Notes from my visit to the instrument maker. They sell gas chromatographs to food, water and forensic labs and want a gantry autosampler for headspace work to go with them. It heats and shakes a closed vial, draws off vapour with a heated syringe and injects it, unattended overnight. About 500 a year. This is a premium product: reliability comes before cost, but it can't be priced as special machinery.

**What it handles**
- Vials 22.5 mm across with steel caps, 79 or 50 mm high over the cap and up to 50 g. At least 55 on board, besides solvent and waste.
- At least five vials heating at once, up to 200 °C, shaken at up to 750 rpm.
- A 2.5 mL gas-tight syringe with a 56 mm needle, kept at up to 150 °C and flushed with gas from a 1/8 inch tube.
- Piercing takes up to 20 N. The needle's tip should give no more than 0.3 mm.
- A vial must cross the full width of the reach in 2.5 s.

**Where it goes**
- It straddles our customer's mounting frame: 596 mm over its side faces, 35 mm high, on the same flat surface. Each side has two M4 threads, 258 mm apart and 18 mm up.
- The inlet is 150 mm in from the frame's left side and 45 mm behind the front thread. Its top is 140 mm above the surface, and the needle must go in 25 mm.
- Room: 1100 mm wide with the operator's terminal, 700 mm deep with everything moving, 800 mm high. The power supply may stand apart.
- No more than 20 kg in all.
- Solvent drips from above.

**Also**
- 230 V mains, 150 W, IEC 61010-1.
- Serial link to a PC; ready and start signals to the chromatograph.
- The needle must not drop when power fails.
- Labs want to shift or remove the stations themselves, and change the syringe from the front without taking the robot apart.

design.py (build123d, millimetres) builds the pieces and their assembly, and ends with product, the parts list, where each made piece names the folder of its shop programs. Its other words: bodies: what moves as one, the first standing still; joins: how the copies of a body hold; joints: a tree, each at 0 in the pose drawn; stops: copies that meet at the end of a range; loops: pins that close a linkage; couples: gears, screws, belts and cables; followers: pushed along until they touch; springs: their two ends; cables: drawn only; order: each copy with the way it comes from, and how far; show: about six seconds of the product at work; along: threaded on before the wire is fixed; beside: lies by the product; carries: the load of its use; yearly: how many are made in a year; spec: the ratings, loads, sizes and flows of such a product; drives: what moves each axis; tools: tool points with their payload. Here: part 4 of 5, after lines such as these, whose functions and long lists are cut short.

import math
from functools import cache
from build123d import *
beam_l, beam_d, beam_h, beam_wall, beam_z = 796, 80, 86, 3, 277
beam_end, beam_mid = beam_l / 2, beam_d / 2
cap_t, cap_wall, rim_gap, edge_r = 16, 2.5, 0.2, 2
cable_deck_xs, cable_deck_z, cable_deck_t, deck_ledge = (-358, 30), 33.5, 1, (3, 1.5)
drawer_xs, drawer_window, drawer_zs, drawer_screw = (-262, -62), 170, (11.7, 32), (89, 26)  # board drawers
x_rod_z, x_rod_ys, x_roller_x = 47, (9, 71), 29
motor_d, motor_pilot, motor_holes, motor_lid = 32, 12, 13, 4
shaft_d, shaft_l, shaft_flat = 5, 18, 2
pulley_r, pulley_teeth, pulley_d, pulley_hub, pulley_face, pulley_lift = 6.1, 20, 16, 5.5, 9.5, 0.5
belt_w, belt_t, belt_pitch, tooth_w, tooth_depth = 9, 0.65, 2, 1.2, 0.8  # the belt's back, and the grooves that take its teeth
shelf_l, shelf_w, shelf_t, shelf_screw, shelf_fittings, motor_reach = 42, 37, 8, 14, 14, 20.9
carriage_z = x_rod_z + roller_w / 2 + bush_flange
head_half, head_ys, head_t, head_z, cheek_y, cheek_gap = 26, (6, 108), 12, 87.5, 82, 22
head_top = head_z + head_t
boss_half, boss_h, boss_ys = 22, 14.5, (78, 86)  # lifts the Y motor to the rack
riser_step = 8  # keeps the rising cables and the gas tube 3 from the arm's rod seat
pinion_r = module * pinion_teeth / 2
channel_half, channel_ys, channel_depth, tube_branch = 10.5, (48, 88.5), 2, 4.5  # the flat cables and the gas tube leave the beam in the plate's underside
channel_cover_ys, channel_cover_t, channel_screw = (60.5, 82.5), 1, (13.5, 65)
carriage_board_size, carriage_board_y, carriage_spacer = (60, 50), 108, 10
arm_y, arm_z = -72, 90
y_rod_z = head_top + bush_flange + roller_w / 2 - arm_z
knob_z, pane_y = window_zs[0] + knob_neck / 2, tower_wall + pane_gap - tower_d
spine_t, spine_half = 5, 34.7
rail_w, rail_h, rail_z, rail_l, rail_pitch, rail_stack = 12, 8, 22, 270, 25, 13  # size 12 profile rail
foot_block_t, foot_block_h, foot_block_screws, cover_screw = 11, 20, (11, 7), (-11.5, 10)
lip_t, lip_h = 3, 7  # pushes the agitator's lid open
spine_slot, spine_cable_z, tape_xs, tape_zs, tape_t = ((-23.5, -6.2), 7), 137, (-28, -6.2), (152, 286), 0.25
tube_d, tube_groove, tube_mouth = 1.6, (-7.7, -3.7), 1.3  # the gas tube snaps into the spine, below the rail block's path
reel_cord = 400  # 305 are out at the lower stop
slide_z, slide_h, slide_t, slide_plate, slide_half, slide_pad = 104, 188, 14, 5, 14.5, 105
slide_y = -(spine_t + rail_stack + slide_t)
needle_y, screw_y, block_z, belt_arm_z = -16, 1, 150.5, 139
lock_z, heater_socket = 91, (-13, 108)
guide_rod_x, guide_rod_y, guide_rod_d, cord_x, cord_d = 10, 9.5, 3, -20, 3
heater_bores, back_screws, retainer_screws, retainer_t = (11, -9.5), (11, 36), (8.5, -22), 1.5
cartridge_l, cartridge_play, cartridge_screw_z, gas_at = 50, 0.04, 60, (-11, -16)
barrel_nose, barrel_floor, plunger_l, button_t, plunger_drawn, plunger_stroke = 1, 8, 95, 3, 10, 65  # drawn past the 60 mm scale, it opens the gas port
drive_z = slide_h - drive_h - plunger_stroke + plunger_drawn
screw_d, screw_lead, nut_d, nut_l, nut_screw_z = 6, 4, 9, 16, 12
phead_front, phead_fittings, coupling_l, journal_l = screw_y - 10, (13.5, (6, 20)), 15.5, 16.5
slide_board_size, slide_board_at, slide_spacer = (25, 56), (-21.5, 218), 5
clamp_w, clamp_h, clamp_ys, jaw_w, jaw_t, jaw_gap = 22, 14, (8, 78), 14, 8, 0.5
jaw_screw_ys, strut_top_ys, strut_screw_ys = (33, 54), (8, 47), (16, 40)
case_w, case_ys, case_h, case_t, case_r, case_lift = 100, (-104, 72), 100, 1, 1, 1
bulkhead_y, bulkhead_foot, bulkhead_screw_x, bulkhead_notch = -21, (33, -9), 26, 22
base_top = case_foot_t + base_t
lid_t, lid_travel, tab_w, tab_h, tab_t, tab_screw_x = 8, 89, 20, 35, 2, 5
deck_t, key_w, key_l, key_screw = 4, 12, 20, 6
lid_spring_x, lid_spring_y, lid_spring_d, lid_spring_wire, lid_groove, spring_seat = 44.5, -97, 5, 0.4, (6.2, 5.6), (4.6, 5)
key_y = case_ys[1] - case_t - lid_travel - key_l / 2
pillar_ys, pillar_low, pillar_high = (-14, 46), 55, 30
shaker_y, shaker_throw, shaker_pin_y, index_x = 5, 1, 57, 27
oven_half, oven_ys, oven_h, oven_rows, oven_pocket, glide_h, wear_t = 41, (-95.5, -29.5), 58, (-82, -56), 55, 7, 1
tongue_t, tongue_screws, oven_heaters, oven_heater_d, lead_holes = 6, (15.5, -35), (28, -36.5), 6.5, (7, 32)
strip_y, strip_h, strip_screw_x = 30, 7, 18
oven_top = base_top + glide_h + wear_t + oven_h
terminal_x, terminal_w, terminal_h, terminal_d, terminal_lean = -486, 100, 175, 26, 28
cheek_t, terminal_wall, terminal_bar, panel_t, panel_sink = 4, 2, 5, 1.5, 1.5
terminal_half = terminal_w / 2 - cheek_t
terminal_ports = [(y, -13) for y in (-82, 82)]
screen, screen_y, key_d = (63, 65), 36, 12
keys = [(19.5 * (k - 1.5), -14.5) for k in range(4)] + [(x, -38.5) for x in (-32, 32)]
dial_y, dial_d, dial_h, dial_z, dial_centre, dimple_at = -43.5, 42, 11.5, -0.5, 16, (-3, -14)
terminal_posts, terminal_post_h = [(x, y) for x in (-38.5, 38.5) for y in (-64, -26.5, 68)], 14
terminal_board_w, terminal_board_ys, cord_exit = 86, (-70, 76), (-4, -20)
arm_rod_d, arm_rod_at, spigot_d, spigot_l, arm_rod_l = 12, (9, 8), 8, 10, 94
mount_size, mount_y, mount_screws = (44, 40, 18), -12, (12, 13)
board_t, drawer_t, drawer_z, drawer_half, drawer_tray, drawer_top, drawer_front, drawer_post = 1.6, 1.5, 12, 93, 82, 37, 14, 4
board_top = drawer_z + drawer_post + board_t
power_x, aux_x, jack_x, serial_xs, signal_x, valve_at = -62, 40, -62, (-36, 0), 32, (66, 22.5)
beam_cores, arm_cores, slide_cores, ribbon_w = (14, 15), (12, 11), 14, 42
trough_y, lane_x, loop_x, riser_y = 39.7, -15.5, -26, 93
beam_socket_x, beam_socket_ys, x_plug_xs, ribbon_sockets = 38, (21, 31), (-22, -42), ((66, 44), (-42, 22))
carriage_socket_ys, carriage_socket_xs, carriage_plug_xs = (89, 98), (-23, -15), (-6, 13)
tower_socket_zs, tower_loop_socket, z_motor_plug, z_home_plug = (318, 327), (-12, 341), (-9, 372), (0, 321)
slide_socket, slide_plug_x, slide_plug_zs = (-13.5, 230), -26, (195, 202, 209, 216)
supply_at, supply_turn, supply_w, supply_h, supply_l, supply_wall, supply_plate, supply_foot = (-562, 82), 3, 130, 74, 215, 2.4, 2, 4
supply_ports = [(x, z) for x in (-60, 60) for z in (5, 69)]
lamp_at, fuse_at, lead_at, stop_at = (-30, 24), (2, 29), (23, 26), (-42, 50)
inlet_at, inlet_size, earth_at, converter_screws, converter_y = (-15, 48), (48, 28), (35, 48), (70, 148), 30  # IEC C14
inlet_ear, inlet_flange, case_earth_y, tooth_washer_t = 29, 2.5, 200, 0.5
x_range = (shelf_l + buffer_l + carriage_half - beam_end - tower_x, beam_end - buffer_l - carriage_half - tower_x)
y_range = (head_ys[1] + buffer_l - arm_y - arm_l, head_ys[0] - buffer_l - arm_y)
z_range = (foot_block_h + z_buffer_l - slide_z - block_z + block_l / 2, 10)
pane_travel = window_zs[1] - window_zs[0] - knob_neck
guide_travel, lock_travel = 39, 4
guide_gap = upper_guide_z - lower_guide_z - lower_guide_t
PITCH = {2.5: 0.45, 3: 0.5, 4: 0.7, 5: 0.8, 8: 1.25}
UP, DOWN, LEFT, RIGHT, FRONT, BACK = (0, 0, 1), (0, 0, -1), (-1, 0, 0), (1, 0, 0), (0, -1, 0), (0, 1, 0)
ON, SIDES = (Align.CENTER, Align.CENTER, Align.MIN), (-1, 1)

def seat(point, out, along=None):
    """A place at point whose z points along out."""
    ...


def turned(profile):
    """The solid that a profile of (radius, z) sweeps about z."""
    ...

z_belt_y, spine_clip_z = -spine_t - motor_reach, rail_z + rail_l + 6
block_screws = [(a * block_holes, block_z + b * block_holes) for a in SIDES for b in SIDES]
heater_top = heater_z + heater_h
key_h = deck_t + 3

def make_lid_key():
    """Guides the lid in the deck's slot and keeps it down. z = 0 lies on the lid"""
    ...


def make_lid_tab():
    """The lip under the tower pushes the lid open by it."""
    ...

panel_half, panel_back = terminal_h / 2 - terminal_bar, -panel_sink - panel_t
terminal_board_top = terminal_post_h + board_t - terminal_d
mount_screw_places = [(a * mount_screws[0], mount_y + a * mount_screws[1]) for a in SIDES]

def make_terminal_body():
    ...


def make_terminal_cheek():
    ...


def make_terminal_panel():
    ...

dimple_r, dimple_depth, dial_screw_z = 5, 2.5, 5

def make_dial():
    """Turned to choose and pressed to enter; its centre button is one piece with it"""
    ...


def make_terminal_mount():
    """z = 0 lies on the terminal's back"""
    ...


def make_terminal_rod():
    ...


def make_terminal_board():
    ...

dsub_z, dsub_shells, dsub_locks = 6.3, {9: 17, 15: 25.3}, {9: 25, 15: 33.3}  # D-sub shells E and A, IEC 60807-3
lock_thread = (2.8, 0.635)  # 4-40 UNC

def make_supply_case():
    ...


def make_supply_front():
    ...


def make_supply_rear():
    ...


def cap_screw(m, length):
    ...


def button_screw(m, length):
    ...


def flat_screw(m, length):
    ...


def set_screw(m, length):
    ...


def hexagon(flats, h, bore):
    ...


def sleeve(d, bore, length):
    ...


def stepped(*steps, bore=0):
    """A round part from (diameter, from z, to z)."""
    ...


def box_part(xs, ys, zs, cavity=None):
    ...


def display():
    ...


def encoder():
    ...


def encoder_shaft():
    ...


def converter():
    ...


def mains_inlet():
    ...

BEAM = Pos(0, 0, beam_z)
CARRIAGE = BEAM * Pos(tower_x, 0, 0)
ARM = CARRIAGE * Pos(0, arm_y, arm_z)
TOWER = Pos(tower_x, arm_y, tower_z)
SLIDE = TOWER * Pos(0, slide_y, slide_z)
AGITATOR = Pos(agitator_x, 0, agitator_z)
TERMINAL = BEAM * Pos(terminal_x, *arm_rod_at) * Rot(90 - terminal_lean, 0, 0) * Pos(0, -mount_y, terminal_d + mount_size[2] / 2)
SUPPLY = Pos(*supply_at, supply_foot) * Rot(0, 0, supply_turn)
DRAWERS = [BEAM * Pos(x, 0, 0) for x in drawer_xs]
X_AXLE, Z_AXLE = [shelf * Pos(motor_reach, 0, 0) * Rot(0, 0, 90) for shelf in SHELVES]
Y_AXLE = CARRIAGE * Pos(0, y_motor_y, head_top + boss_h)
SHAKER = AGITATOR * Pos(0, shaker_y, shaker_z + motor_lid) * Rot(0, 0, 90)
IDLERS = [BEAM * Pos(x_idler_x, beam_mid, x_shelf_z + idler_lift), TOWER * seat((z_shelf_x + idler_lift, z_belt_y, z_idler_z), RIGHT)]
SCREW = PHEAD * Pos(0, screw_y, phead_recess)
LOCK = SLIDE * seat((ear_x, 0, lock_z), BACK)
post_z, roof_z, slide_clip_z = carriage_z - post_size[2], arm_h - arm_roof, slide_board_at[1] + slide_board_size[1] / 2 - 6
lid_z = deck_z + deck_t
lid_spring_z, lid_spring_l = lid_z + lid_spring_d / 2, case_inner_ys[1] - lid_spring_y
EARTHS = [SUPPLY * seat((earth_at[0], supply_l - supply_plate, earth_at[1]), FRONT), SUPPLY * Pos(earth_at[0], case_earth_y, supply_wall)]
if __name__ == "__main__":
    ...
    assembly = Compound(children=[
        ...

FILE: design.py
        AGITATOR * Pos(0, key_y, lid_z) * make_lid_key(),  # Lid key-1
        *[AGITATOR * seat((0, key_y + s * key_screw, lid_z - key_h), DOWN) * cap_screw(2.5, 12) for s in SIDES],  # Lid key screw
        *[AGITATOR * seat((s * lid_spring_x, lid_spring_y, lid_spring_z), BACK) * sleeve(lid_spring_d, lid_spring_d - 2 * lid_spring_wire, lid_spring_l) for s in SIDES],  # Lid spring
        AGITATOR * Pos(0, case_ys[0], lid_z) * make_lid_tab(),  # Lid tab-1
        *[AGITATOR * seat((s * tab_screw_x, case_ys[0] - tab_t, lid_z + 3.5), FRONT) * button_screw(3, 8) for s in SIDES],  # Tab screw
        # Terminal
        BEAM * seat((-beam_end - cap_t, *arm_rod_at), LEFT) * make_terminal_rod(),  # Terminal rod-1
        BEAM * seat((spigot_l / 2 - beam_end - cap_t, arm_rod_at[0], arm_rod_at[1] - spigot_d / 2 + 0.02), DOWN) * stepped((4, 0, 6), (11, 6, 20)),  # Thumb screw-1
        TERMINAL * Pos(0, mount_y, -terminal_d) * make_terminal_mount(),  # Terminal mount-1
        TERMINAL * seat((mount_screws[0], mount_y - arm_rod_d / 2 - 12, -terminal_d - mount_size[2] / 2), FRONT) * set_screw(4, 12),  # Mount set screw-1
        *[TERMINAL * Pos(x, y, terminal_wall - terminal_d) * button_screw(4, 10) for x, y in mount_screw_places],  # Mount screw
        TERMINAL * make_terminal_body(),  # Terminal body-1
        *[TERMINAL * Rot(0, 0, turn) * Pos(terminal_half, 0, 0) * make_terminal_cheek() for turn in (180, 0)],  # Terminal cheek
        *[TERMINAL * seat((s * terminal_w / 2, y, z), (s, 0, 0)) * flat_screw(3, 10) for s in SIDES for y, z in terminal_ports],  # Cheek screw
        *[TERMINAL * Pos(x, y, -terminal_d) * sleeve(4.2, 3, terminal_post_h) for x, y in terminal_posts],  # Terminal standoff
        TERMINAL * Pos(0, 0, terminal_board_top - board_t) * make_terminal_board(),  # Terminal board-1
        *[TERMINAL * Pos(x, y, terminal_board_top) * button_screw(3, 6) for x, y in terminal_posts],  # Terminal board screw
        TERMINAL * Pos(0, screen_y, terminal_board_top) * display(),  # Display-1
        *[TERMINAL * Pos(x, y, terminal_board_top) * box_part((-3, 3), (-3, 3), (0, 4)) for x, y in keys],  # Key switch
        *[TERMINAL * Pos(x, y, terminal_board_top) * stepped((3.4, 4, 5), (key_d, 5, 9.7)) for x, y in keys],  # Key
        TERMINAL * Pos(0, dial_y, terminal_board_top) * encoder(),  # Dial encoder-1
        TERMINAL * Pos(0, dial_y, terminal_board_top) * encoder_shaft(),  # Dial encoder shaft-1
        TERMINAL * Pos(0, dial_y, dial_z) * make_dial(),  # Dial-1
        TERMINAL * seat((1.5 + 8, dial_y, dial_z + dial_screw_z), RIGHT) * set_screw(3, 8),  # Dial screw-1
        TERMINAL * Pos(0, 0, panel_back) * make_terminal_panel(),  # Terminal panel-1
        TERMINAL * seat((cord_exit[0], terminal_wall - terminal_h / 2, cord_exit[1]), FRONT) * stepped((7.5, -1.5, 0), (6, 0, terminal_wall), (7.5, terminal_wall, terminal_wall + 1.5), bore=4),  # Cord grommet-1
        # Supply
        SUPPLY * make_supply_case(),  # Supply case-1
        SUPPLY * make_supply_front(),  # Supply front-1
        SUPPLY * Pos(0, supply_l, 0) * make_supply_rear(),  # Supply rear-1
        *[SUPPLY * seat((x, y, z), out) * flat_screw(3, 10) for y, out in ((0, FRONT), (supply_l, BACK)) for x, z in supply_ports],  # Supply screw
        *[SUPPLY * Pos(s * 50, y, 0) * turned([(0, 0), (0, -supply_foot), (5.05, -supply_foot), (6, 0)]) for s in SIDES for y in (22, supply_l - 22)],  # Supply foot
        SUPPLY * Pos(0, 0, supply_wall) * converter(),  # Converter-1
        *[SUPPLY * seat((0, y, 0), DOWN) * button_screw(3, 6) for y in converter_screws],  # Converter screw
        SUPPLY * seat((lamp_at[0], supply_plate, lamp_at[1]), FRONT) * stepped((5.8, -1, 0), (5, 0, 3.5)),  # Supply lamp-1
        SUPPLY * seat((fuse_at[0], 0, fuse_at[1]), FRONT) * stepped((12.5, 0, 4), (10, -25, 0)),  # Fuse holder-1
        SUPPLY * seat((stop_at[0], 0, stop_at[1]), FRONT) * stepped((18, 0, 10), (29, 10, 22), (16, -25, 0)),  # Stop button-1
        SUPPLY * seat((stop_at[0], supply_plate, stop_at[1]), BACK) * hexagon(20, 3, 16),  # Stop nut-1
        SUPPLY * seat((lead_at[0], 0, lead_at[1]), FRONT) * turned([(2.6, -7), (5, -7), (5, 0), (6.5, 0), (6.5, 5), (5.5, 5), (3.6, 18), (2.6, 18)]),  # Cord grip-1
        *[SUPPLY * seat((x, supply_plate, z), BACK) * hexagon(13, 3, 10) for x, z in (fuse_at, lead_at)],  # Panel nut
        SUPPLY * Pos(inlet_at[0], supply_l, inlet_at[1]) * mains_inlet(),  # Mains inlet-1
        *[SUPPLY * seat((inlet_at[0] + s * inlet_ear, supply_l + inlet_flange, inlet_at[1]), BACK) * button_screw(3, 8) for s in SIDES],  # Inlet screw
        *[SUPPLY * seat((inlet_at[0] + s * inlet_ear, supply_l - supply_plate, inlet_at[1]), FRONT) * hexagon(5.5, 2.4, 3) for s in SIDES],  # Inlet nut
        *[place * Pos(0, 0, -t) * Rot(180, 0, 0) * button_screw(4, 10) for place, t in zip(EARTHS, (supply_plate, supply_wall))],  # Earth screw
        *[place * sleeve(8, 4.3, tooth_washer_t) for place in EARTHS],  # Earth washer
        *[place * Pos(0, 0, tooth_washer_t) * hexagon(7, 3.2, 4) for place in EARTHS],  # Earth nut
    ])


# ======== The product

def n(name, first, last=None):
    """Copies by number: n("Leg", 2) is both legs, n("Jaw", 8, 9) the last two jaws."""
    return [f"{name}-{k}" for k in (range(first, last + 1) if last else range(1, first + 1))]


def at(frame, point=(0, 0, 0)):
    return [round(v, 3) for v in (frame * Pos(*point)).position]


def way(frame, direction=UP):
    return [round(v, 5) for v in (frame * Pos(*direction)).position - frame.position]


def made(material, finish, *names, **more):
    return {name: {"folder": name.lower().replace(" ", "_"), "material": material, "finish": finish, **more} for name in names}


def bought(what, *names, **more):
    return {name: {"bought": what, **more} for name in names}


def thread(male, d, start, end, pitch=None):
    return {"male": male, "d": d, "pitch": pitch or PITCH[d], "from": list(start), "to": list(end)}


def put(copies, source=UP, travel=30):
    return {"put": [copies] if isinstance(copies, str) else copies, "from": list(source), "travel": travel}


def first(*copies):
    return {"put": list(copies)}


def group(name, *steps):
    return {"group": name, "steps": list(steps)}


def hinge(name, on, frame, **more):
    return {"name": name, "type": "hinge", "on": on, "moves": name, "at": at(frame), "axis": way(frame), **more}


def slide(name, on, moves, point, axis, travel, **more):
    return {"name": name, "type": "slide", "on": on, "moves": moves, "at": point, "axis": list(axis), "range": list(travel), **more}


def run(body, frame, *points):
    """Points of a cable on a body; a fourth number is the radius that it is bent to there."""
    return [(body, Vector(at(frame, p[:3])), p[3] if len(p) > 3 else None) for p in points]


def drawn(d, finish, marks):
    return {"d": d, "finish": finish, "through": [[body, [round(v, 2) for v in p], [round(v, 3) for v in head.normalized()]] for body, p, head in marks]}


def cable(d, finish, *runs):
    """A cable through the points of its runs, heading at each from the one before to the one after."""
    owners, spots, _ = zip(*[stop for part in runs for stop in part])
    legs = [(b - a).normalized() for a, b in zip(spots, spots[1:])]
    return drawn(d, finish, zip(owners, spots, [a + b for a, b in zip([legs[0]] + legs, legs + [legs[-1]])]))


def laid(d, finish, *runs):
    """A cable that runs straight between the points of its runs, and rounds each at four diameters or more."""
    owners, spots, radii = zip(*[stop for part in runs for stop in part])
    legs = [b - a for a, b in zip(spots, spots[1:])]
    marks = [(owners[0], spots[0], legs[0])]
    for body, spot, r, before, after in zip(owners[1:], spots[1:], radii[1:], legs, legs[1:]):
        lead = min((r or max(4 * d, 6)) * math.tan(math.radians(before.get_angle(after)) / 2), 0.49 * before.length, 0.49 * after.length)
        marks += [(body, spot - before.normalized() * lead, before), (body, spot + after.normalized() * lead, after)] if lead > 0.1 else [(body, spot, after)]
    return drawn(d, finish, marks + [(owners[-1], spots[-1], legs[-1])])


def flat(d, width, across, *runs):
    """The two edges of a flat cable, whose width starts along across; where it turns in its own plane, it is folded over at 45 degrees."""
    stops, side, edges = [stop for part in runs for stop in part], Vector(across), ([], [])
    for k, (body, spot, r) in enumerate(stops):
        reach = side
        if 0 < k < len(stops) - 1:
            turn = side.dot((stops[k + 1][1] - spot).normalized())
            if abs(turn) > 0.9:
                side = (spot - stops[k - 1][1]).normalized() * turn
                reach += side
        for edge, s in zip(edges, SIDES):
            edge.append((body, spot + reach * s * width / 2, r or max(2, 4 * d)))
    return [laid(d, RIBBON, edge) for edge in edges]


def coiled(spine, r, pitch):
    """Four points a turn of a coil round the curve through spine."""
    path = Edge.make_spline([Vector(p) for p in spine])
    count, side, points = 4 * round(path.length / pitch), Vector(LEFT), []
    for k in range(count + 1):
        ahead = path % (k / count)
        side = (side - ahead * side.dot(ahead)).normalized()
        points.append(tuple(path @ (k / count) + (side * math.cos(k * math.pi / 2) + ahead.cross(side) * math.sin(k * math.pi / 2)) * r))
    return points


WHITE, CREAM, RED, BLACK, BRIGHT = "#e2e3dc paint", "#dcd0ae paint", "#7c0f1c paint", "#17181a anodised", "aluminium"
EXTRUDED, MILLED, SHEET = "aluminium 6063-T6", "aluminium 6061-T6", "aluminium 5052-H32"
STEEL, DARK = dict(finish="steel", material="steel"), dict(finish="black plastic", material="plastic")
GEARMOTOR = "flat brushless servo gearmotor 36 V 20 W, 4500 rpm, planetary 7:1, 32 mm, with Hall sensors and 500-line encoder, open-collector outputs"
AGITATOR_MOTOR, PLUNGER_SERVO = "DC motor 36 V 10 W, 6000 rpm, with planetary gearhead 5:1", "DC servo gearmotor 36 V 8 W, 6000 rpm, planetary 5.4:1, 22 mm, with 500-line encoder"
SYRINGE, LEAD_SCREW = "gas-tight syringe 2.5 mL with fixed needle and side port", "lead screw 6 x 4 with polymer nut, end machined"
ROLLER, IDLER, RAIL = "U-groove ball bearing track roller LFR50/8-6", "GT2 idler, 20 teeth, with two ball bearings", "profile rail MGN12 x 270 with block MGN12H"
SOLENOID, KEY, ENCODER = "tubular solenoid 36 V 3 W with return spring, 4 mm stroke", "key switch 6 x 6 with round cap", "rotary encoder 12 mm with push switch and detents"
motor_threads = [thread(False, 3, (s * motor_holes, 0, 0), (s * motor_holes, 0, -5.5)) for s in SIDES]
stud_thread = [thread(True, 3, (0, 0, 0), (0, 0, -5))]
lock_threads = lambda pins: [thread(False, lock_thread[0], (s * dsub_locks[pins] / 2, 0, dsub_z), (s * dsub_locks[pins] / 2, -6, dsub_z), lock_thread[1]) for s in SIDES]

pieces = {
    **made(EXTRUDED, WHITE, "Beam", "Arm", "Leg", "Left foot", "Right foot", "Clamp", "Terminal body", "Supply case", "Tower cover"),
    **made("aluminium 7075-T6", BRIGHT, "Jaw", threads=[thread(False, 5, (0, y, -jaw_gap - jaw_t), (0, y, -jaw_gap)) for y in jaw_screw_ys]),
    **made(EXTRUDED, "#4a4b4d anodised", "Spine"),
    **made(MILLED, WHITE, "Left cap", "Tray strut", "Wash strut", "Terminal mount"),
    **made(MILLED, CREAM, "Agitator shelf", "Agitator bar", "Agitator hanger"),
    **made(MILLED, BRIGHT, "End plate", "Motor shelf", "Idler block", "Belt block", "Belt carrier", "Belt clamp"),
    **made("mild steel S235", "zinc steel", "Carriage plate"),
    **made(MILLED, BRIGHT, "Carriage head", "Cable post", "Tray", "Wash rack",
           "Agitator base", "Shaker plate", "Oven block", "Deck", "Dial", "Guide yoke", "Pan rail", "Vial spacer"),
    **made(MILLED, BLACK, "Z carriage", "Foot block", "Top stop", "Plunger head", "Lower guide"),
    **made(MILLED, "#8a1a30 anodised", "Syringe heater", "Magnet ring", "Plunger holder", "Knurled nut"),
    **made(SHEET, WHITE, "Arm cap", "Tray holder", "Terminal cheek", "Terminal panel", "Motor drawer", "Processor drawer"),
    **made(SHEET, "#94979c paint", "Supply front", "Supply rear"),
    **made(SHEET, RED, "Front shell", "Rear shell"),
    **made(SHEET, "#8a1a30 anodised", "Heater jacket"),
    **made(SHEET, BRIGHT, "Cable deck", "Carriage guard", "Channel cover", "Bulkhead"),
    **made("ABS", "#dcd0ae plastic", "Right cap"),
    **made("ABS", "#e2e3dc plastic", "Tower cap"),
    **made("stainless steel 303", "stainless steel", "Roller bush", "Eccentric bush", "Coupling", "Guide nose", "Terminal rod", "Tongue"),
    **made("stainless steel 304", "stainless steel", "Heater band", "Syringe retainer", "Lid spring", "Oven spring"),
    **made("stainless steel 304", CREAM, "Lid tab"),
    **made("stainless spring steel 301", "stainless steel", "Wear plate"),
    **made("brass C360", "brass", "Pinion", "Eccentric"),
    **made("brass C360", "nickel", "Drive block"),
    **made("steel C45", "blackened steel", "Rack"),
    **made("acetal (POM)", "black plastic", "Bush block", "Upper guide"),
    **made("PPSU", "white plastic", "Lid", "Lid key"),
    **made("PC", "clear", "Window pane"),
    **made("phenolic laminate", "#4a3020 plastic", "Heater back"),
    **made("rubber", "black rubber", "Foot pad"),
    **made("felt", "#d8d4c8 felt", "Insulation", "End insulation"),  # needled glass fibre, for 500 C
    **made("FR4", "green plastic", "Motor board", "Processor board", "Carriage board", "Tower board", "Slide board", "Terminal board"),
    **bought("ISO4762 M2.5x12", "Lid key screw", "Belt block screw"),
    **bought("ISO4762 M3x8", "Cap screw", "Belt clamp screw", "Rail screw", "Plunger motor screw"),
    **bought("ISO4762 M3x12", "Z block screw"),
    **bought("ISO4762 M3x14", "Rack screw"),
    **bought("ISO4762 M3x35", "Plunger head screw"),
    **bought("ISO4762 M4x12", "Case foot screw, thread lock", "Tongue screw, thread lock"),
    **bought("ISO4762 M4x16", "Holder screw"),
    **bought("ISO4762 M4x20", "Tension screw", "Head screw", "Wash rack screw"),
    **bought("ISO4017 M5x20", "Jaw screw"),
    **bought("ISO7380 M2.5x8", "Band screw", "Jacket screw"),
    **bought("ISO7380 M3x5", "Bearing keeper screw", "Drawer board screw"),
    **bought("ISO7380 M3x6", "Drawer screw", "Guard screw", "Tower board screw", "Balancer screw", "Terminal board screw", "Retainer screw", "Case screw, thread lock", "Bulkhead screw, thread lock",
             "Wear plate screw", "Converter screw", "Channel screw"),
    **bought("ISO7380 M3x8", "Cover screw", "Tab screw", "Inlet screw"),
    **bought("ISO7380 M3x12", "Z shelf screw", "Slide board screw", "Strip screw"),
    **bought("ISO7380 M3x16", "Fan screw, thread lock", "Carrier screw, thread lock"),
    **bought("ISO7380 M3x18", "Idler screw, thread lock", "Carriage board screw"),
    **bought("ISO7380 M4x10", "Mount screw", "Earth screw"),
    **bought("ISO7380 M4x12", "Hanger screw"),
    **bought("ISO7380 M5x20", "Roller screw, thread lock"),
    **bought("ISO10642 M3x8", "Motor screw, thread lock"),
    **bought("ISO10642 M3x10", "Sensor screw", "Tower cap screw", "Cheek screw", "Supply screw"),
    **bought("ISO10642 M3x12", "X shelf screw", "Bush block screw", "Heater back screw", "Heater socket screw"),
    **bought("ISO10642 M3x16", "Foot block screw", "Top stop screw", "Cable post screw"),
    **bought("ISO10642 M4x12", "Arm cap screw", "Clamp screw", "Pillar screw, thread lock", "Deck screw, thread lock"),
    **bought("ISO10642 M4x16", "End plate screw", "Spine screw"),
    **bought("ISO4026 M3x3", "Coupling screw, thread lock", "Gas plug, thread lock"),
    **bought("ISO4026 M3x4", "Pinion screw, thread lock", "Nut set screw, thread lock", "Oven set screw"),
    **bought("ISO4026 M3x5", "Hub screw, thread lock", "Cartridge screw"),
    **bought("ISO4026 M3x8", "Dial screw"),
    **bought("ISO4026 M4x10", "Tension lock screw"),
    **bought("ISO4026 M4x12", "Mount set screw"),
    **bought("ISO4032 M3", "Inlet nut", "Fan nut"),
    **bought("ISO4032 M4", "Earth nut", "Tray key nut"),
    **bought("ISO4032 M5", "Tie nut"),
    **bought("ISO4035 M8x1", "Valve nut"),
    **bought("ROD M4x25", "Plunger stud"),
    **bought("ROD M5x235", "Tie rod"),
    **bought("ISO2338 3x8", "Holder pin"),
    **bought("ISO2338 3x10", "Carrier pin", "Foot dowel"),
    **bought("ISO2338 3x12", "Head dowel", "Y vane"),
    **bought("ISO2338 3x16", "X vane"),
    **bought("ISO2338 3x20", "Z vane"),
    **bought("ISO2338 5x16", "Shaker pin"),  # m6, which grips its bearing
    **bought("STANDOFF M3x4", "Drawer standoff"),
    **bought("STANDOFF M3x8", "Tower standoff"),
    **bought("STANDOFF M3x14", "Terminal standoff"),
    **bought("BEARING 684", "Screw bearing outer", "Screw bearing inner"),
    **bought("BEARING 685", "Pin bearing"),
    **bought("BEARING 6800", "Eccentric bearing outer", "Eccentric bearing inner"),  # heat-stabilised, with metal shields and grease for 180 C
    **bought("MAGNET 10x3", "Holder magnet"),  # of a grade for 150 C
    **bought("ORING 9.5x1.5", "Barrel seal", material="rubber FKM"),
    **bought("FOOT 12x4", "Supply foot"),
    **bought("hardened and ground shaft 6 h6 x 796", "X rod", grams=177, **STEEL),
    **bought("hardened and ground shaft 6 h6 x 328", "Y rod", grams=73, **STEEL),
    **bought("hardened and ground shaft 3 h6 x 111", "Guide rod", grams=6, **STEEL),
    **bought("headed pin 3 x 36 with knurled tip", "Guide hanger", grams=2, **STEEL),
    **bought(ROLLER, "Roller hub", grams=4, **STEEL),
    **bought(ROLLER, "Roller", grams=21, **STEEL),
    **bought(GEARMOTOR, "Gearmotor", "Z gearmotor", grams=190, threads=motor_threads, finish="blackened steel", material="steel"),
    **bought(GEARMOTOR, "Gearmotor shaft", "Z gearmotor shaft", grams=5, **STEEL),
    **bought(AGITATOR_MOTOR, "Agitator motor", grams=190, threads=motor_threads, finish="blackened steel", material="steel"),
    **bought(AGITATOR_MOTOR, "Agitator motor shaft", grams=5, **STEEL),
    **bought(PLUNGER_SERVO, "Plunger motor", grams=100, finish="blackened steel", material="steel"),
    **bought(PLUNGER_SERVO, "Plunger motor shaft", grams=2, **STEEL),
    **bought("GT2 pulley, 20 teeth, 5 mm bore", "Pulley", grams=5, finish=BRIGHT, material="aluminium", threads=[thread(False, 3, (pulley_d / 2, 0, pulley_hub / 2), (shaft_d / 2, 0, pulley_hub / 2))]),
    **bought(IDLER, "Idler hub", grams=1, **STEEL),
    **bought(IDLER, "Idler wheel", grams=4, finish=BRIGHT, material="aluminium"),
    **bought("open-ended toothed belt GT2, 9 mm wide, cut to 1556", "X belt", grams=19, finish="black rubber", material="rubber"),
    **bought("toothed belt GT2, 9 mm wide, 826 long", "Z belt", grams=10, finish="black rubber", material="rubber"),
    **bought(RAIL, "Z rail", grams=175, **STEEL),
    **bought(RAIL, "Z rail block", grams=54, **STEEL, threads=[thread(False, 3, (x, -rail_stack, z - block_z), (x, 4 - rail_stack, z - block_z)) for x, z in block_screws]),
    **bought(LEAD_SCREW, "Lead screw", grams=19, **STEEL),
    **bought(LEAD_SCREW, "Lead screw nut", grams=1, finish="white plastic", material="acetal"),
    **bought("fork light barrier 5 V, open-collector output, 6 mm slot, repeats to 0.03", "Home sensor", grams=2, **DARK),
    **bought("reflective optical sensor 5 V, open-collector output, 15 mm range, looking through its base", "Contact sensor", grams=2, **DARK),
    **bought("reflective optical sensor 5 V, open-collector output, 3 mm range with background suppression, looking sideways", "Index sensor", grams=2, **DARK),
    **bought("rubber buffer 10 x 10, 70 Shore A, with M3 stud", "Buffer", grams=2, finish="black rubber", material="rubber", threads=stud_thread),
    **bought("rubber buffer 8 x 6, 70 Shore A, with M3 stud", "Z buffer", grams=1, finish="black rubber", material="rubber", threads=stud_thread),
    **bought("circlip DIN 471 10 x 1", "Crank circlip", grams=0.3, flexible=True, finish="blackened steel", material="spring steel"),
    **bought("miniature stainless ball transfer unit 8 x 7 with M3 stud, for 250 C", "Oven glide", grams=2, finish="stainless steel", material="stainless steel", threads=stud_thread),
    **bought(f"constant-force spring reel 10 N with {reel_cord} mm of steel cord and an eye", "Balancer", grams=35, **STEEL),
    **bought("headed spring post 4 x 16 with M3 stud", "Balancer post", grams=2, threads=stud_thread, **STEEL),
    **bought("locating pin 6 x 8 with M4 stud", "Tray key", grams=2.5, finish="stainless steel", material="stainless steel", threads=[thread(True, 4, (0, 0, 0), (0, 0, -6))]),
    **bought("self-adhesive clip for flat cable to 16 wide", "Cable clip", grams=0.5, **DARK),
    **bought("self-adhesive clip for flat cable to 13 wide", "Narrow cable clip", grams=0.4, **DARK),
    **bought("self-adhesive clip for flat cable to 24 wide", "Wide cable clip", grams=0.7, **DARK),
    **bought("self-adhesive UHMW polyethylene tape 22 x 0.25, cut to 134", "Cable tape", grams=0.7, **DARK),
    **bought("glass-fibre felt tape 2 thick, for 500 C, cut to 72 x 92", "Heater felt", grams=2, finish="#d8d4c8 felt", material="felt"),
    **bought("polyamide spacer 5 x 3.2 x 10", "Carriage spacer", grams=0.1, **DARK),
    **bought("polyamide spacer 5 x 3.2 x 5", "Slide spacer", grams=0.1, **DARK),
    **bought("push-in knob 8 x 7 with 3 mm peg", "Pane knob", grams=0.3, **DARK),
    **bought("self-adhesive felt pad 40 x 10 x 0.75", "Pane felt", grams=0.1, finish="black felt", material="felt"),
    **bought("axial fan 40 x 40 x 10, 5 V 0.25 W, 8 m3/h", "Fan", grams=14, **DARK),
    **bought("elastic silicone cord 3 mm, 40 between its knots when free", "Elastic cord", grams=0.6, finish="black rubber", material="silicone"),
    **bought(SOLENOID, "Lock solenoid", grams=11, threads=[thread(True, 8, (0, 0, 0), (0, 0, slide_plate), 1)], **STEEL),
    **bought(SOLENOID, "Lock solenoid pin", grams=2, **STEEL),
    **bought(SYRINGE, "Syringe barrel", grams=9, finish="clear", material="glass"),
    **bought(SYRINGE, "Syringe needle", grams=0.1, finish="stainless steel", material="stainless steel"),
    **bought(SYRINGE, "Syringe plunger", grams=11, finish="black plastic", material="aluminium"),
    **bought("ring magnet 14 x 8 x 3, samarium cobalt", "Vial magnet", grams=3, **STEEL),
    **bought("cartridge heater 5 x 50, 36 V 40 W, with thermal fuse 216 C", "Syringe cartridge", grams=5, **STEEL),
    **bought("Pt1000 probe 5 x 50", "Syringe probe", grams=4, **STEEL),
    **bought("cartridge heater 6.5 x 50, 36 V 50 W, with thermal fuse 240 C", "Oven cartridge", grams=10, **STEEL),
    **bought("Pt1000 probe 6.5 x 50", "Oven probe", grams=8, **STEEL),
    **bought("hexagon standoff M4 x 55, female", "Lower pillar", grams=14, **STEEL, threads=[thread(False, 4, (0, 0, 0), (0, 0, pillar_low))]),
    **bought("hexagon standoff M4 x 30, male and female", "Upper pillar", grams=10, **STEEL, threads=[thread(True, 4, (0, 0, 0), (0, 0, -10)), thread(False, 4, (0, 0, pillar_high), (0, 0, pillar_high - 10))]),
    **bought("aluminium spacer washer 20 x 4.5 x 2", "Case foot", grams=1.6, finish=BLACK, material="aluminium"),
    **bought("strain-relief grommet, moulded on the 5 mm lead, for an 8 mm hole", "Case grommet", grams=0.3, finish="black rubber", material="rubber"),
    **bought("strain-relief grommet, moulded on the 4 mm cord, for a 6 mm hole", "Cord grommet", grams=0.2, finish="#dcd0ae rubber", material="rubber"),
    **bought("silicone grommet for a 4.5 mm hole in 6 mm plate", "Tongue grommet", grams=0.1, finish="black rubber", material="silicone"),
    **bought("knurled thumb screw M4 x 6", "Thumb screw", grams=3, finish="black plastic", material="steel", threads=[thread(True, 4, (0, 0, 6), (0, 0, 0))]),
    **bought("solenoid valve 5 V 0.5 W with bulkhead fitting for 1/8 inch tube", "Gas valve", grams=40, finish="brass", material="brass", threads=[thread(True, 8, (0, 0, 0), (0, 0, 9), 1)]),
    **bought("spacer sleeve 6.8 x 5.1 x 7", "Pin spacer", grams=0.9, **STEEL),
    **bought("PEEK fitting M4 with ferrule for 1.6 mm tube", "Gas fitting", grams=0.3, finish="#c8b48c plastic", material="PEEK", threads=[thread(True, 4, (0, 0, 0), (0, 0, -5))]),
    **bought("latching socket, 4 poles, 3 A, for 150 C, for one M3 screw", "Heater socket", grams=1, finish="black plastic", material="PPS-GF40"),
    **bought("latching plug, 4 poles, 3 A, for 150 C", "Heater plug", grams=0.5, finish="black plastic", material="PPS-GF40"),
    **bought("toothed lock washer DIN 6797 A 4.3", "Earth washer", grams=0.2, **STEEL),
    **bought("terminal strip, 14 poles, 4 A", "Terminal strip", grams=6, finish="green plastic", material="plastic"),
    **bought("Mini-Fit Jr socket, 4 poles, 9 A", "Power socket", grams=2, finish="white plastic", material="plastic"),
    **bought("Mini-Fit Jr plug, 4 poles, 9 A", "Power plug", grams=3, **DARK),
    **bought("D-sub 15 socket, right-angled", "Agitator socket", grams=9, threads=lock_threads(15), **STEEL),
    **bought("D-sub 15 plug with hood", "Agitator plug", grams=20, finish="grey plastic", material="plastic"),
    **bought("D-sub 9 socket, right-angled", "Serial socket", grams=7, threads=lock_threads(9), **STEEL),
    **bought("D-sub screw lock 4-40 UNC x 6", "Screw lock", grams=0.8, threads=[thread(True, lock_thread[0], (0, 0, 0), (0, 0, -6), lock_thread[1])], **STEEL),
    **bought("modular jack 6P6C", "Terminal jack", grams=3, **DARK),
    **bought("modular plug 6P6C", "Terminal plug", grams=1, finish="clear", material="plastic"),
    **bought("Micro-Fit socket, 8 poles", "Signal socket", grams=2, **DARK),
    **bought("graphic LCD module 128 x 128, 5 V, with its own -15 V converter", "Display", grams=45, finish="#24603c plastic", material="glass"),
    **bought(KEY, "Key switch", grams=0.3, **DARK),
    **bought(KEY, "Key", grams=0.5, finish="#44464c plastic", material="plastic"),
    **bought(ENCODER, "Dial encoder", grams=3, **STEEL),
    **bought(ENCODER, "Dial encoder shaft", grams=2, **STEEL),
    **bought("enclosed power supply 100-240 V to 36 V 150 W", "Converter", grams=480, finish=BRIGHT, material="aluminium", threads=[thread(False, 3, (0, y, 0), (0, y, 5)) for y in converter_screws]),
    **bought("green panel lamp 36 V 0.2 W", "Supply lamp", grams=1, finish="#60d030 plastic", material="plastic"),
    **bought("panel fuse holder with 5 x 20 fuse T4A", "Fuse holder", grams=5, threads=[thread(True, 10, (0, 0, 0), (0, 0, -7), 1)], **DARK),
    **bought("latching stop button for a 16 mm hole, turned to release, with positively opening contact", "Stop button", grams=14, threads=[thread(True, 16, (0, 0, 0), (0, 0, -7), 1)], finish="#c01818 plastic", material="plastic"),
    **bought("panel nut M16x1", "Stop nut", grams=0.6, threads=[thread(False, 16, (0, 0, 0), (0, 0, 3), 1)], **DARK),
    **bought("cable gland M10x1 with bend guard, for 5 mm cable", "Cord grip", grams=2, threads=[thread(True, 10, (0, 0, 0), (0, 0, -7), 1)], **DARK),
    **bought("panel nut M10x1", "Panel nut", grams=0.3, threads=[thread(False, 10, (0, 0, 0), (0, 0, 3), 1)], **DARK),
    **bought("IEC C14 mains inlet with switch and fuse T3.15A", "Mains inlet", grams=30, **DARK),
}

bodies = {
    "frame": [],
    "X pulley": ["Gearmotor shaft-1", "Pulley-1", "Hub screw, thread lock-1"],
    "X idler": ["Idler wheel-1"],
    "carriage": ["Carriage plate-1", "Carriage head-1", *n("Head screw", 4), *n("Head dowel", 2), *n("Roller bush", 4), *n("Eccentric bush", 4), *n("Roller hub", 8), *n("Roller", 8), *n("Roller screw, thread lock", 8),
                 "Belt block-1", *n("Belt block screw", 2), "Belt carrier-1", *n("Carrier screw, thread lock", 2), "Carrier pin-1", "Gearmotor-2", *n("Motor screw, thread lock", 3, 4), "Home sensor-2", "Sensor screw-2", *n("Buffer", 3, 4),
                 "X vane-1", "Cable post-1", *n("Cable post screw", 2), "Channel cover-1", *n("Channel screw", 2), "Cable clip-2",
                 "Narrow cable clip-1", "Carriage board-1", *n("Carriage spacer", 4), *n("Carriage board screw", 4), "Carriage guard-1", *n("Guard screw", 3)],
    "Y pinion": ["Gearmotor shaft-2", "Pinion-1", "Pinion screw, thread lock-1"],
    "arm": ["Arm-1", *n("Y rod", 2), "Rack-1", *n("Rack screw", 3), "Arm cap-1", *n("Arm cap screw", 4), "Spine-1", *n("Spine screw", 4), "Tower cover-1", "Tower cap-1", *n("Tower cap screw", 2),
            "Cover screw-1", "Z rail-1", *n("Rail screw", 6), "Foot block-1", *n("Foot block screw", 2), "Motor shelf-2", *n("Z shelf screw", 2), "Z gearmotor-1", *n("Motor screw, thread lock", 5, 6), "Z belt-1",
            "Idler hub-2", "Idler screw, thread lock-2", *n("Tower standoff", 4), "Tower board-1", *n("Tower board screw", 4), "Balancer-1", *n("Balancer screw", 2), "Home sensor-3", "Sensor screw-3", *n("Z buffer", 2),
            "Top stop-1", *n("Top stop screw", 2), "Y vane-1", *n("Narrow cable clip", 2, 3), "Wide cable clip-1", "Cable tape-1"],
    "pane": ["Window pane-1", "Pane knob-1", "Pane felt-1"],
    "Z pulley": ["Z gearmotor shaft-1", "Pulley-2", "Hub screw, thread lock-2"],
    "Z idler": ["Idler wheel-2"],
    "Z carriage": ["Z carriage-1", "Z rail block-1", *n("Z block screw", 4), "Belt clamp-1", *n("Belt clamp screw", 2), "Balancer post-1", "Plunger head-1", *n("Plunger head screw", 2),
                   *n("Screw bearing outer", 2), *n("Bearing keeper screw", 2), "Plunger motor-1", *n("Plunger motor screw", 2), "Syringe heater-1", "Heater back-1", *n("Heater back screw", 2),
                   *n("Holder magnet", 4), *n("Holder pin", 2), "Heater band-1", *n("Band screw", 2), "Syringe cartridge-1", "Syringe probe-1", "Syringe retainer-1", *n("Retainer screw", 2),
                   "Syringe barrel-1", "Syringe needle-1", *n("Bush block", 2), *n("Bush block screw", 4), "Elastic cord-1", "Lock solenoid-1", "Contact sensor-1", "Sensor screw-4",
                   "Gas fitting-1", "Gas plug, thread lock-1", *n("Barrel seal", 2), *n("Cartridge screw", 2), "Heater socket-1", "Heater socket screw-1", "Heater plug-1",
                   "Heater felt-1", "Heater jacket-1", *n("Jacket screw", 2), "Z vane-1", "Slide board-1", *n("Slide spacer", 2), *n("Slide board screw", 2), "Cable clip-3"],
    "plunger screw": ["Lead screw-1", *n("Screw bearing inner", 2), "Coupling-1", *n("Coupling screw, thread lock", 2), "Plunger motor shaft-1"],

    "plunger": ["Drive block-1", "Lead screw nut-1", "Nut set screw, thread lock-1", "Plunger holder-1", *n("Knurled nut", 2), "Plunger stud-1", "Syringe plunger-1"],
    "needle guide": ["Lower guide-1", *n("Guide rod", 2), "Guide nose-1", "Magnet ring-1", "Vial magnet-1", "Guide yoke-1"],
    "upper guide": ["Upper guide-1", "Guide hanger-1"],
    "guide lock": ["Lock solenoid pin-1"],
    "agitator": ["Agitator motor shaft-1", "Eccentric-1", "Hub screw, thread lock-3", "Eccentric bearing inner-1", "Crank circlip-1"],
    "oven": ["Oven block-1", "Tongue-1", *n("Tongue screw, thread lock", 2), "Eccentric bearing outer-1", "Oven cartridge-1", "Oven probe-1", *n("Oven set screw", 2), *n("Tongue grommet", 2),
             "Wear plate-1", *n("Wear plate screw", 2), *n("Vial spacer", 6)],
    "lid": ["Lid-1", "Lid key-1", *n("Lid key screw", 2), "Lid tab-1", *n("Tab screw", 2)],
    "dial": ["Dial-1", "Dial screw-1", "Dial encoder shaft-1"],
}

joined = lambda how, copies, others: [[a, b, how] for a, b in zip(copies, others if isinstance(others, list) else [others] * len(copies))]
joins = [
    *joined("glue", n("X rod", 2), "Beam-1"),
    *joined("glue", n("Y rod", 2), "Arm-1"),
    *joined("glue", ["Cable deck-1", *n("Cable clip", 3)], ["Beam-1", "Beam-1", "Cable post-1", "Slide board-1"]),
    *joined("glue", [*n("Narrow cable clip", 3), "Wide cable clip-1", "Cable tape-1"], ["Carriage head-1", "Arm-1", "Arm-1", "Spine-1", "Spine-1"]),
    *joined("press", [*n("Head dowel", 2), "Carrier pin-1"], "Carriage plate-1"),
    *joined("press", ["X vane-1", "Y vane-1", "Z vane-1"], ["Carriage plate-1", "Spine-1", "Z carriage-1"]),
    *joined("press", n("Foot dowel", 4), ["Left foot-1"] * 2 + ["Right foot-1"] * 2),
    *joined("press", n("Drawer standoff", 6), "Motor drawer-1"),
    *joined("press", n("Drawer standoff", 7, 10), "Processor drawer-1"),
    *joined("press", n("Tower standoff", 4), "Spine-1"),
    *joined("press", n("Terminal standoff", 6), "Terminal body-1"),
    # Push fits that come apart by hand: the lead screw's bearings behind their keeper screws, and the oven's bearing under its circlip
    *joined("press", [*n("Screw bearing outer", 2), "Eccentric bearing inner-1"], ["Plunger head-1"] * 2 + ["Eccentric-1"]),
    *joined("press", n("Holder pin", 2), "Z carriage-1"),
    *joined("press", n("Guide rod", 2), "Lower guide-1"),
    *joined("press", n("Guide rod", 2), "Guide yoke-1"),
    *joined("press", ["Lower guide-1", "Magnet ring-1"], "Guide nose-1"),
    *joined("press", ["Guide hanger-1", "Shaker pin-1", "Pin bearing-1", "Eccentric bearing outer-1"], ["Upper guide-1", "Shaker plate-1", "Shaker pin-1", "Tongue-1"]),
    # The plugs are held by their latches and screw locks, and come out by hand
    *joined("press", ["Power plug-1", "Agitator plug-1", "Terminal plug-1", "Heater plug-1"], ["Power socket-1", "Agitator socket-1", "Terminal jack-1", "Heater socket-1"]),
    *joined("solder", ["Power socket-1", "Agitator socket-1"], "Motor board-1"),
    *joined("solder", ["Terminal jack-1", *n("Serial socket", 2), "Signal socket-1"], "Processor board-1"),
    *joined("solder", ["Display-1", "Dial encoder-1", *n("Key switch", 6)], "Terminal board-1"),
    *joined("glue", n("Holder magnet", 4), ["Z carriage-1"] * 2 + ["Heater back-1"] * 2),
    *joined("magnet", n("Holder magnet", 2), n("Holder magnet", 3, 4)),
    *joined("glue", n("Insulation", 3) + n("End insulation", 2), ["Front shell-1", "Front shell-1", "Agitator base-1", "Front shell-1", "Bulkhead-1"]),  # with silicone for 300 C
    ["Heater felt-1", "Heater jacket-1", "glue"],  # likewise
    *joined("glue", ["Pane knob-1", "Pane felt-1"], "Window pane-1"),
    *joined("glue", n("Foot pad", 4), ["Left foot-1"] * 2 + ["Right foot-1"] * 2),
    *joined("glue", n("Supply foot", 4), "Supply case-1"),
    *joined("glue", ["Vial magnet-1", "Supply lamp-1"], ["Magnet ring-1", "Supply front-1"]),
    ["Terminal panel-1", "Terminal body-1", "glue"],  # by adhesive film, which peels when the board is changed
    *joined("rests", n("Tray", 2), n("Tray holder", 2)),
    *joined("rests", n("Vial spacer", 6), "Oven block-1"),
]

free_x, carry_z = -380, 9  # where nothing hangs under the needle, and the height at which a vial 79 high clears the others by 6
lip_meets, rear_row = case_ys[0] - tab_t - (arm_y - spine_t - foot_block_t + lip_t), oven_rows[1] - (arm_y + slide_y + needle_y)  # places on Y
joints = [
    slide("X", "frame", "carriage", at(CARRIAGE, (0, beam_mid, x_rod_z)), RIGHT, x_range),
    hinge("X pulley", "frame", X_AXLE),
    hinge("X idler", "frame", IDLERS[0]),
    slide("Y", "carriage", "arm", at(CARRIAGE, (0, beam_mid, arm_z + y_rod_z)), BACK, y_range),
    hinge("Y pinion", "carriage", Y_AXLE),
    slide("Z", "arm", "Z carriage", at(TOWER, (0, -spine_t - rail_h, slide_z + block_z)), UP, z_range, after={"X": free_x}),
    hinge("Z pulley", "arm", Z_AXLE),
    hinge("Z idler", "arm", IDLERS[1]),
    slide("pane", "arm", "pane", at(TOWER, (0, pane_y, knob_z)), UP, (0, pane_travel), holds_by=["Pane felt-1", "Tower cover-1"]),
    slide("plunger", "Z carriage", "plunger", at(SLIDE, (0, screw_y, drive_z)), UP, (-plunger_drawn, plunger_stroke - plunger_drawn)),
    hinge("plunger screw", "Z carriage", SCREW),
    slide("needle guide", "Z carriage", "needle guide", at(SLIDE, (0, guide_rod_y, 0)), UP, (0, guide_travel)),
    slide("upper guide", "Z carriage", "upper guide", at(SLIDE, (0, guide_rod_y, 0)), UP, (0, guide_travel - guide_gap)),
    # Its pin slides under the lifted yoke and keeps the guide up, so that the needle can carry a vial.
    slide("guide lock", "Z carriage", "guide lock", at(LOCK), BACK, (0, lock_travel)),
    hinge("agitator", "frame", SHAKER),
    hinge("oven", "agitator", AGITATOR * Pos(0, shaker_y + shaker_throw, oven_top)),
    slide("lid", "frame", "lid", at(AGITATOR, (0, key_y, lid_z)), BACK, (0, lid_travel)),
    hinge("dial", "frame", TERMINAL * Pos(0, dial_y, 0)),
]

stop = lambda joint, value, *between: {"joint": joint, "at": value, "between": list(between)}
stops = [
    stop("X", x_range[0], "Carriage plate-1", "Buffer-1"), stop("X", x_range[1], "Carriage plate-1", "Buffer-2"),
    stop("Y", y_range[0], "Arm cap-1", "Buffer-4"), stop("Y", y_range[1], "Spine-1", "Buffer-3"),
    stop("Z", z_range[0], "Z rail block-1", "Z buffer-1"), stop("Z", z_range[1], "Z rail block-1", "Z buffer-2"),
    stop("pane", 0, "Pane knob-1", "Tower cover-1"), stop("pane", pane_travel, "Pane knob-1", "Tower cover-1"),
    stop("plunger", -plunger_drawn, "Syringe plunger-1", "Syringe barrel-1"), stop("plunger", plunger_stroke - plunger_drawn, "Drive block-1", "Plunger head-1"),
    stop("needle guide", 0, "Guide yoke-1", "Bush block-2"),
    stop("upper guide", 0, "Guide hanger-1", "Bush block-1"), stop("upper guide", guide_travel - guide_gap, "Upper guide-1", "Z carriage-1"),
    stop("guide lock", 0, "Lock solenoid pin-1", "Lock solenoid-1"), stop("guide lock", lock_travel, "Lock solenoid pin-1", "Lock solenoid-1"),
    stop("lid", 0, "Lid key-1", "Deck-1"), stop("lid", lid_travel, "Lid key-1", "Rear shell-1"),
]

belt_ratio = 360 / (belt_pitch * pulley_teeth)
couples = [
    {"follows": "X pulley", "drive": "X", "ratio": -belt_ratio, "between": ["Pulley-1", "Belt carrier-1"], "belt": "X belt-1"},
    {"follows": "X idler", "drive": "X pulley", "between": ["Idler wheel-1", "Pulley-1"], "belt": "X belt-1"},
    {"follows": "Y pinion", "drive": "Y", "ratio": math.degrees(1 / pinion_r), "between": ["Pinion-1", "Rack-1"]},
    {"follows": "Z pulley", "drive": "Z", "ratio": -belt_ratio, "between": ["Pulley-2", "Belt clamp-1"], "belt": "Z belt-1"},
    {"follows": "Z idler", "drive": "Z pulley", "between": ["Idler wheel-2", "Pulley-2"], "belt": "Z belt-1"},
    {"follows": "plunger screw", "drive": "plunger", "ratio": -360 / screw_lead, "between": ["Lead screw-1", "Lead screw nut-1"], "unit": True},
]

drives = [
    {"joint": "X", "by": ["Gearmotor-1", "Gearmotor shaft-1"], "rated": 30, "peak": 75, "speed": 350},
    {"joint": "Y", "by": ["Gearmotor-2", "Gearmotor shaft-2"], "rated": 28, "peak": 70, "speed": 250},
    {"joint": "Z", "by": ["Z gearmotor-1", "Z gearmotor shaft-1"], "rated": 40, "peak": 80, "speed": 200},
    {"joint": "plunger", "by": ["Plunger motor-1", "Plunger motor shaft-1"], "rated": 40, "peak": 80, "speed": 40},
    {"joint": "guide lock", "by": ["Lock solenoid-1", "Lock solenoid pin-1"], "rated": 1, "peak": 2, "speed": 100},
    {"joint": "agitator", "by": ["Agitator motor-1", "Agitator motor shaft-1"], "rated": 0.068, "peak": 0.17, "speed": 4500},
]

# Rails: 100-240 V mains -> inlet with switch and fuse -> converter, 36 V 4.2 A -> T4A fuse -> DC lead -> motor board, which fuses three branches:
#   motors 1.5 A (T2A; the axes move one or two at a time, and the heaters pause while one accelerates); syringe heater and lock 1.2 A (T1.6A); oven 1.4 A (T2A).
#   The stop button's contact, by two more cores of the DC lead, breaks the coil current of the relay ahead of all three; the processor board can open it too.
#   The spring reel then carries Z, so there is no brake.
#   5 V 0.6 A comes from the motor board's converter, for encoders, sensors, fan, gas valve and terminal; 3.3 V 0.15 A from the processor board's regulator.
# X motor with Hall sensors and encoder, and X home sensor: driver U1, J3 and J6 of the motor board, by their own leads.
# Y likewise: driver U1, J5 and J6 of the carriage board, which the beam's two flat cables (power, signals) reach from J4 and J7 of the motor board.
# Z likewise: driver U1, J4 and J5 of the tower board, which the arm's two flat cables reach from the carriage board. These three drivers limit at 1.5 A.
# Plunger motor (bridge U4 of the motor board, 1 A) and encoder, lock solenoid (Q5), contact sensor and, through their plug, syringe heater (Q3) and probe:
#   the plugs of the slide board, which the tower's flat cable reaches. A core bears 1 A: the motor rail, its return and the heater have two or three each.
# Agitator motor (bridge U5, 1 A), oven heater (Q4) and probe, index sensor and fan: the grey lead from J2. Gas valve: Q6 and J7 of the processor board.
# The two probes have a return of their own to the processor board. Terminal: the coiled cord to the processor board.
# The axis motors' encoders and all optical sensors only pull low; the processor board pulls their lines up to 3.3 V.
# Each flat cable has its contacts on one face, and joins pin 1 to the last pin: the sockets of the carriage board and the slide board are wired in reverse.
# Flat cables and ribbon are drawn by their two edges
WORLD, RIBBON, WIRE, CORE, FOIL = Pos(), "grey plastic", "black plastic", 0.7, 0.3
cord_spine = [(-507, -30, 190), (-512, 5, 130), (-513, 38, 66), (-502, 54, 28), (-472, 67, 12), (-420, 84, 12), (-360, 101, 12), (-315, 113, 12), (-282, 95, 12), (-270, 68, 19), (-281, 70, 42), (-298, 80, 82), (-312, 90, 129), (-324, 100, 185)]
lead_z, mouth_h, ribbon_z, slot_way, on_tube = board_top + 3.5, 1, cable_deck_z - 2, carriage_z + channel_depth - 0.3, 1.3
beam_loop_x, arm_loop_y, tower_loop_z = 280, 240, 234  # where the three rolling loops begin
carriage_board_top, tower_board_face, slide_board_face = carriage_z - carriage_spacer, -8 - board_t, phead_front - slide_spacer - board_t


def beam_loop(lift):
    """Along the trough, and round the loop that lies down on the cable deck, to the clip under the carriage; lift is the height in the stack."""
    low, high = beam_wall + 1.2 + lift, post_z - 1.2 - lift
    r = (high - low) / 2
    return run("frame", BEAM, (-150, trough_y, low), (beam_loop_x + r, trough_y, low, r), (beam_loop_x + r, trough_y, high, r)), high


def arm_loop(x, lift):
    """From the clip on the head round the loop in the arm, and along its roof."""
    low, high = head_top + boss_h - arm_z + 1.2 + lift, roof_z - 1.2 - lift
    r = (high - low) / 2
    return run("carriage", ARM, (x, riser_y - arm_y + 9, low)) + run("arm", ARM, (x, arm_loop_y + r, low, r), (x, arm_loop_y + r, high, r), (x, 22, high))


def tower_loop(lift):
    """Down from the wide clip, and round the loop beside the Z carriage to the clip behind the slide board."""
    rear, front = -spine_t - 2.2 - lift, slide_y + phead_front - slide_spacer + 1.3 + lift
    r = (rear - front) / 2
    return run("arm", TOWER, (loop_x, rear, spine_clip_z - 6), (loop_x, rear, tower_loop_z - r, r), (loop_x, front, tower_loop_z - r, r)), front - slide_y


def beam_cable(k):
    """It leaves its socket to the front and turns back under the drawer, which can thus be drawn out to plug it."""
    lift, x, (loop, high), z = k * FOIL, beam_socket_x, beam_loop(k * FOIL), board_top + mouth_h + 1.5 * k
    start = run("frame", DRAWERS[0], (x, beam_socket_ys[k] - 2, z), (x, 6 - lift, z), (x, 6 - lift, 14), (x, 13.5, 11.4 - lift), (x, trough_y, 11.4 - lift), (x + 12, trough_y, 11.4 - lift), (x + 32, trough_y, beam_wall + 1.2 + lift))
    top, down, z = slot_way - lift, channel_cover_ys[1] + 1.5 - lift, carriage_board_top + mouth_h + 1.5 * (1 - k)
    return flat(FOIL, beam_cores[k] + 1, RIGHT, start, loop,
                run("carriage", CARRIAGE, (0, trough_y, high), (0, 50 + lift, high), (0, 50 + lift, top), (0, down, top), (0, down, z), (0, carriage_socket_ys[1 - k] - 2, z)))


def arm_cable(k):
    """Up beside the head and over its boss, where it is folded toward the rear; in the tower it is taped flat to the spine."""
    lift, z, top, y = k * FOIL, carriage_board_top + mouth_h + 1.5 * (1 - k), head_top + boss_h + 1.2 + k * FOIL, tower_board_face - mouth_h - 1.5 * k
    low, high = -head_half - 0.4 - lift, -boss_half - 0.4 - lift
    start = run("carriage", CARRIAGE, (carriage_socket_xs[1 - k] - 2, riser_y, z), (low - 3, riser_y, z, 1), (low - 3, riser_y, arm_z - 10), (low, riser_y, arm_z - 3), (low, riser_y, head_top - riser_step + 1), (high, riser_y, head_top - riser_step + 5), (high, riser_y, top, 1), (lane_x, riser_y, top))
    slot, face = spine_cable_z - lift, -spine_t - 0.2 - lift
    return flat(FOIL, arm_cores[k] + 1, BACK, start, arm_loop(lane_x, lift),
                run("arm", TOWER, (lane_x, 9, slot), (lane_x, face, slot, 3 + lift), (lane_x, face, tape_zs[1] + 1), (lane_x, face - 1, spine_clip_z - 6), (lane_x, face - 1, spine_clip_z + 6),
                    (lane_x, y, spine_clip_z + 12), (lane_x, y, tower_socket_zs[k] - 2)))


def slide_cable():
    (loop, y), (x, z), top = tower_loop(0), tower_loop_socket, slide_clip_z + 7.5
    start = run("arm", TOWER, (x - 2, tower_board_face - mouth_h, z), (loop_x, tower_board_face - mouth_h, z), (loop_x, tower_board_face - 3, z - 10), (loop_x, tower_board_face - 3, spine_clip_z + 12), (loop_x, -spine_t - 2.2, spine_clip_z + 6))
    face = slide_board_face - mouth_h
    return flat(FOIL, slide_cores + 1, UP, start, loop, run("Z carriage", SLIDE, (loop_x, y, top), (loop_x, face, top), (loop_x, face, slide_socket[1]), (slide_socket[0] - 2, face, slide_socket[1])))


def gas_tube():
    """From the valve to the syringe heater. It rides on the inner face of the flat cables round all three loops, and lies beside them in the carriage's channel and the spine's groove."""
    (loop, high), (drop, y), x, top = beam_loop(on_tube), tower_loop(on_tube - FOIL), -head_half - 5, head_top + boss_h + 1.2 + on_tube
    side, branch, level, slot = 1.3 - channel_half, channel_ys[1] - 2, carriage_z + channel_depth / 2, spine_cable_z - 1.8
    return laid(tube_d, "white PTFE", run("frame", BEAM, (valve_x, beam_d - 32, valve_at[1]), (valve_x, 9, valve_at[1]), (-30, 9, 14), (-170, 9, 14), (-170, trough_y, 11.5), (-157, trough_y, beam_wall + 1.2 + on_tube)), loop[1:],
                run("carriage", CARRIAGE, (side, trough_y, high), (side, 53, high), (side, 53, level), (side, branch, level), (x, branch, level), (x, 87.5, arm_z - 10), (-27.7, 87.5, arm_z - 3),
                    (-27.7, 87.5, head_top - riser_step + 0.5), (-23.8, 87.5, head_top - riser_step + 6), (-23.8, 87.5, top + 0.4), (lane_x - 2, riser_y + 3, top)),
                arm_loop(lane_x + 1.5, on_tube)[1:],
                run("arm", TOWER, (tube_groove[0], 8, slot), (*tube_groove, slot, 3 * tube_d), (*tube_groove, spine_clip_z + 7), (tube_groove[0], -13.5, spine_clip_z + 16), (loop_x, -13.5, spine_clip_z + 16), (loop_x, -7.5, spine_clip_z + 6.5)), drop[1:],
                run("Z carriage", SLIDE, (loop_x, y, slide_clip_z + 13), (loop_x + 8, -26, slide_clip_z + 13), (gas_at[0] - 5, -27, 124), (*gas_at, heater_top + 11), (*gas_at, heater_top + 4)))


def slide_lead(d, k, *points, aside=0):
    """From plug k of the slide board."""
    x, z = slide_plug_x + 3 + aside, slide_plug_zs[k]
    return laid(d, WIRE, run("Z carriage", SLIDE, (x, slide_board_face - 3, z), (x, -25.5, z), *[(u + aside, v, w) for u, v, w in points]))


def heater_lead(s, aside):
    """From the syringe unit's plug to the cartridge (s = 1), which it reaches behind the plunger, or to the probe."""
    x, z = heater_socket[0] + 1.4 * s + 1.2 * aside, heater_socket[1] + 7
    across = [(x, -6 - aside, heater_top + 4), (x + 5, -6 - aside, heater_top + 2), (heater_bores[0] - 4, -6 - aside, heater_top + 2)] if s > 0 else []
    end = s * heater_bores[0] + aside, heater_bores[1]
    return laid(CORE, "white PTFE", run("Z carriage", SLIDE, (x, -14, z), (x, -17.5, z - 1), (x, -15, z - 7), *across, (*end, heater_top + 4), (*end, heater_top)))


def oven_lead(s, aside):
    """From the cartridge (s = 1) or the probe along the tongue, and down where that hardly moves."""
    x, z = s * lead_holes[0] + aside, oven_top + tongue_t + 1.5
    return laid(1, "white PTFE", run("oven", AGITATOR, (s * oven_heaters[0] + aside, oven_heaters[1], oven_top), (s * oven_heaters[0] + aside, oven_heaters[1], z), (s * 17 + aside, bulkhead_y - 5, z), (s * 11.5 + aside, shaker_y, z),
                                     (x, lead_holes[1] - 9, z + 3), (x, lead_holes[1], z + 3), (x, lead_holes[1], oven_top - 3)), run("frame", AGITATOR, (x, strip_y, 30), (x, strip_y, strip_top)))


strip_top, converter_top, valve_x, PAIR = base_top + strip_h, supply_wall + 30, drawer_xs[1] + valve_at[0], (-0.55, 0.55)
x_plugs, (ribbon_from, ribbon_to) = [drawer_xs[0] + x for x in x_plug_xs], [(x + u, y) for x, (u, y) in zip(drawer_xs, ribbon_sockets)]
cables = [
    # X motor and X sensor, the ribbon between the boards, all with slack for drawing a drawer out; and the gas valve's lead
    laid(3, WIRE, run("frame", BEAM, (x_plugs[0], 24, lead_z), (x_plugs[0], 5.2, lead_z), (motor_reach - beam_end, 5.2, lead_z - 2), (motor_reach - beam_end, beam_mid - 13, lead_z - 2))),
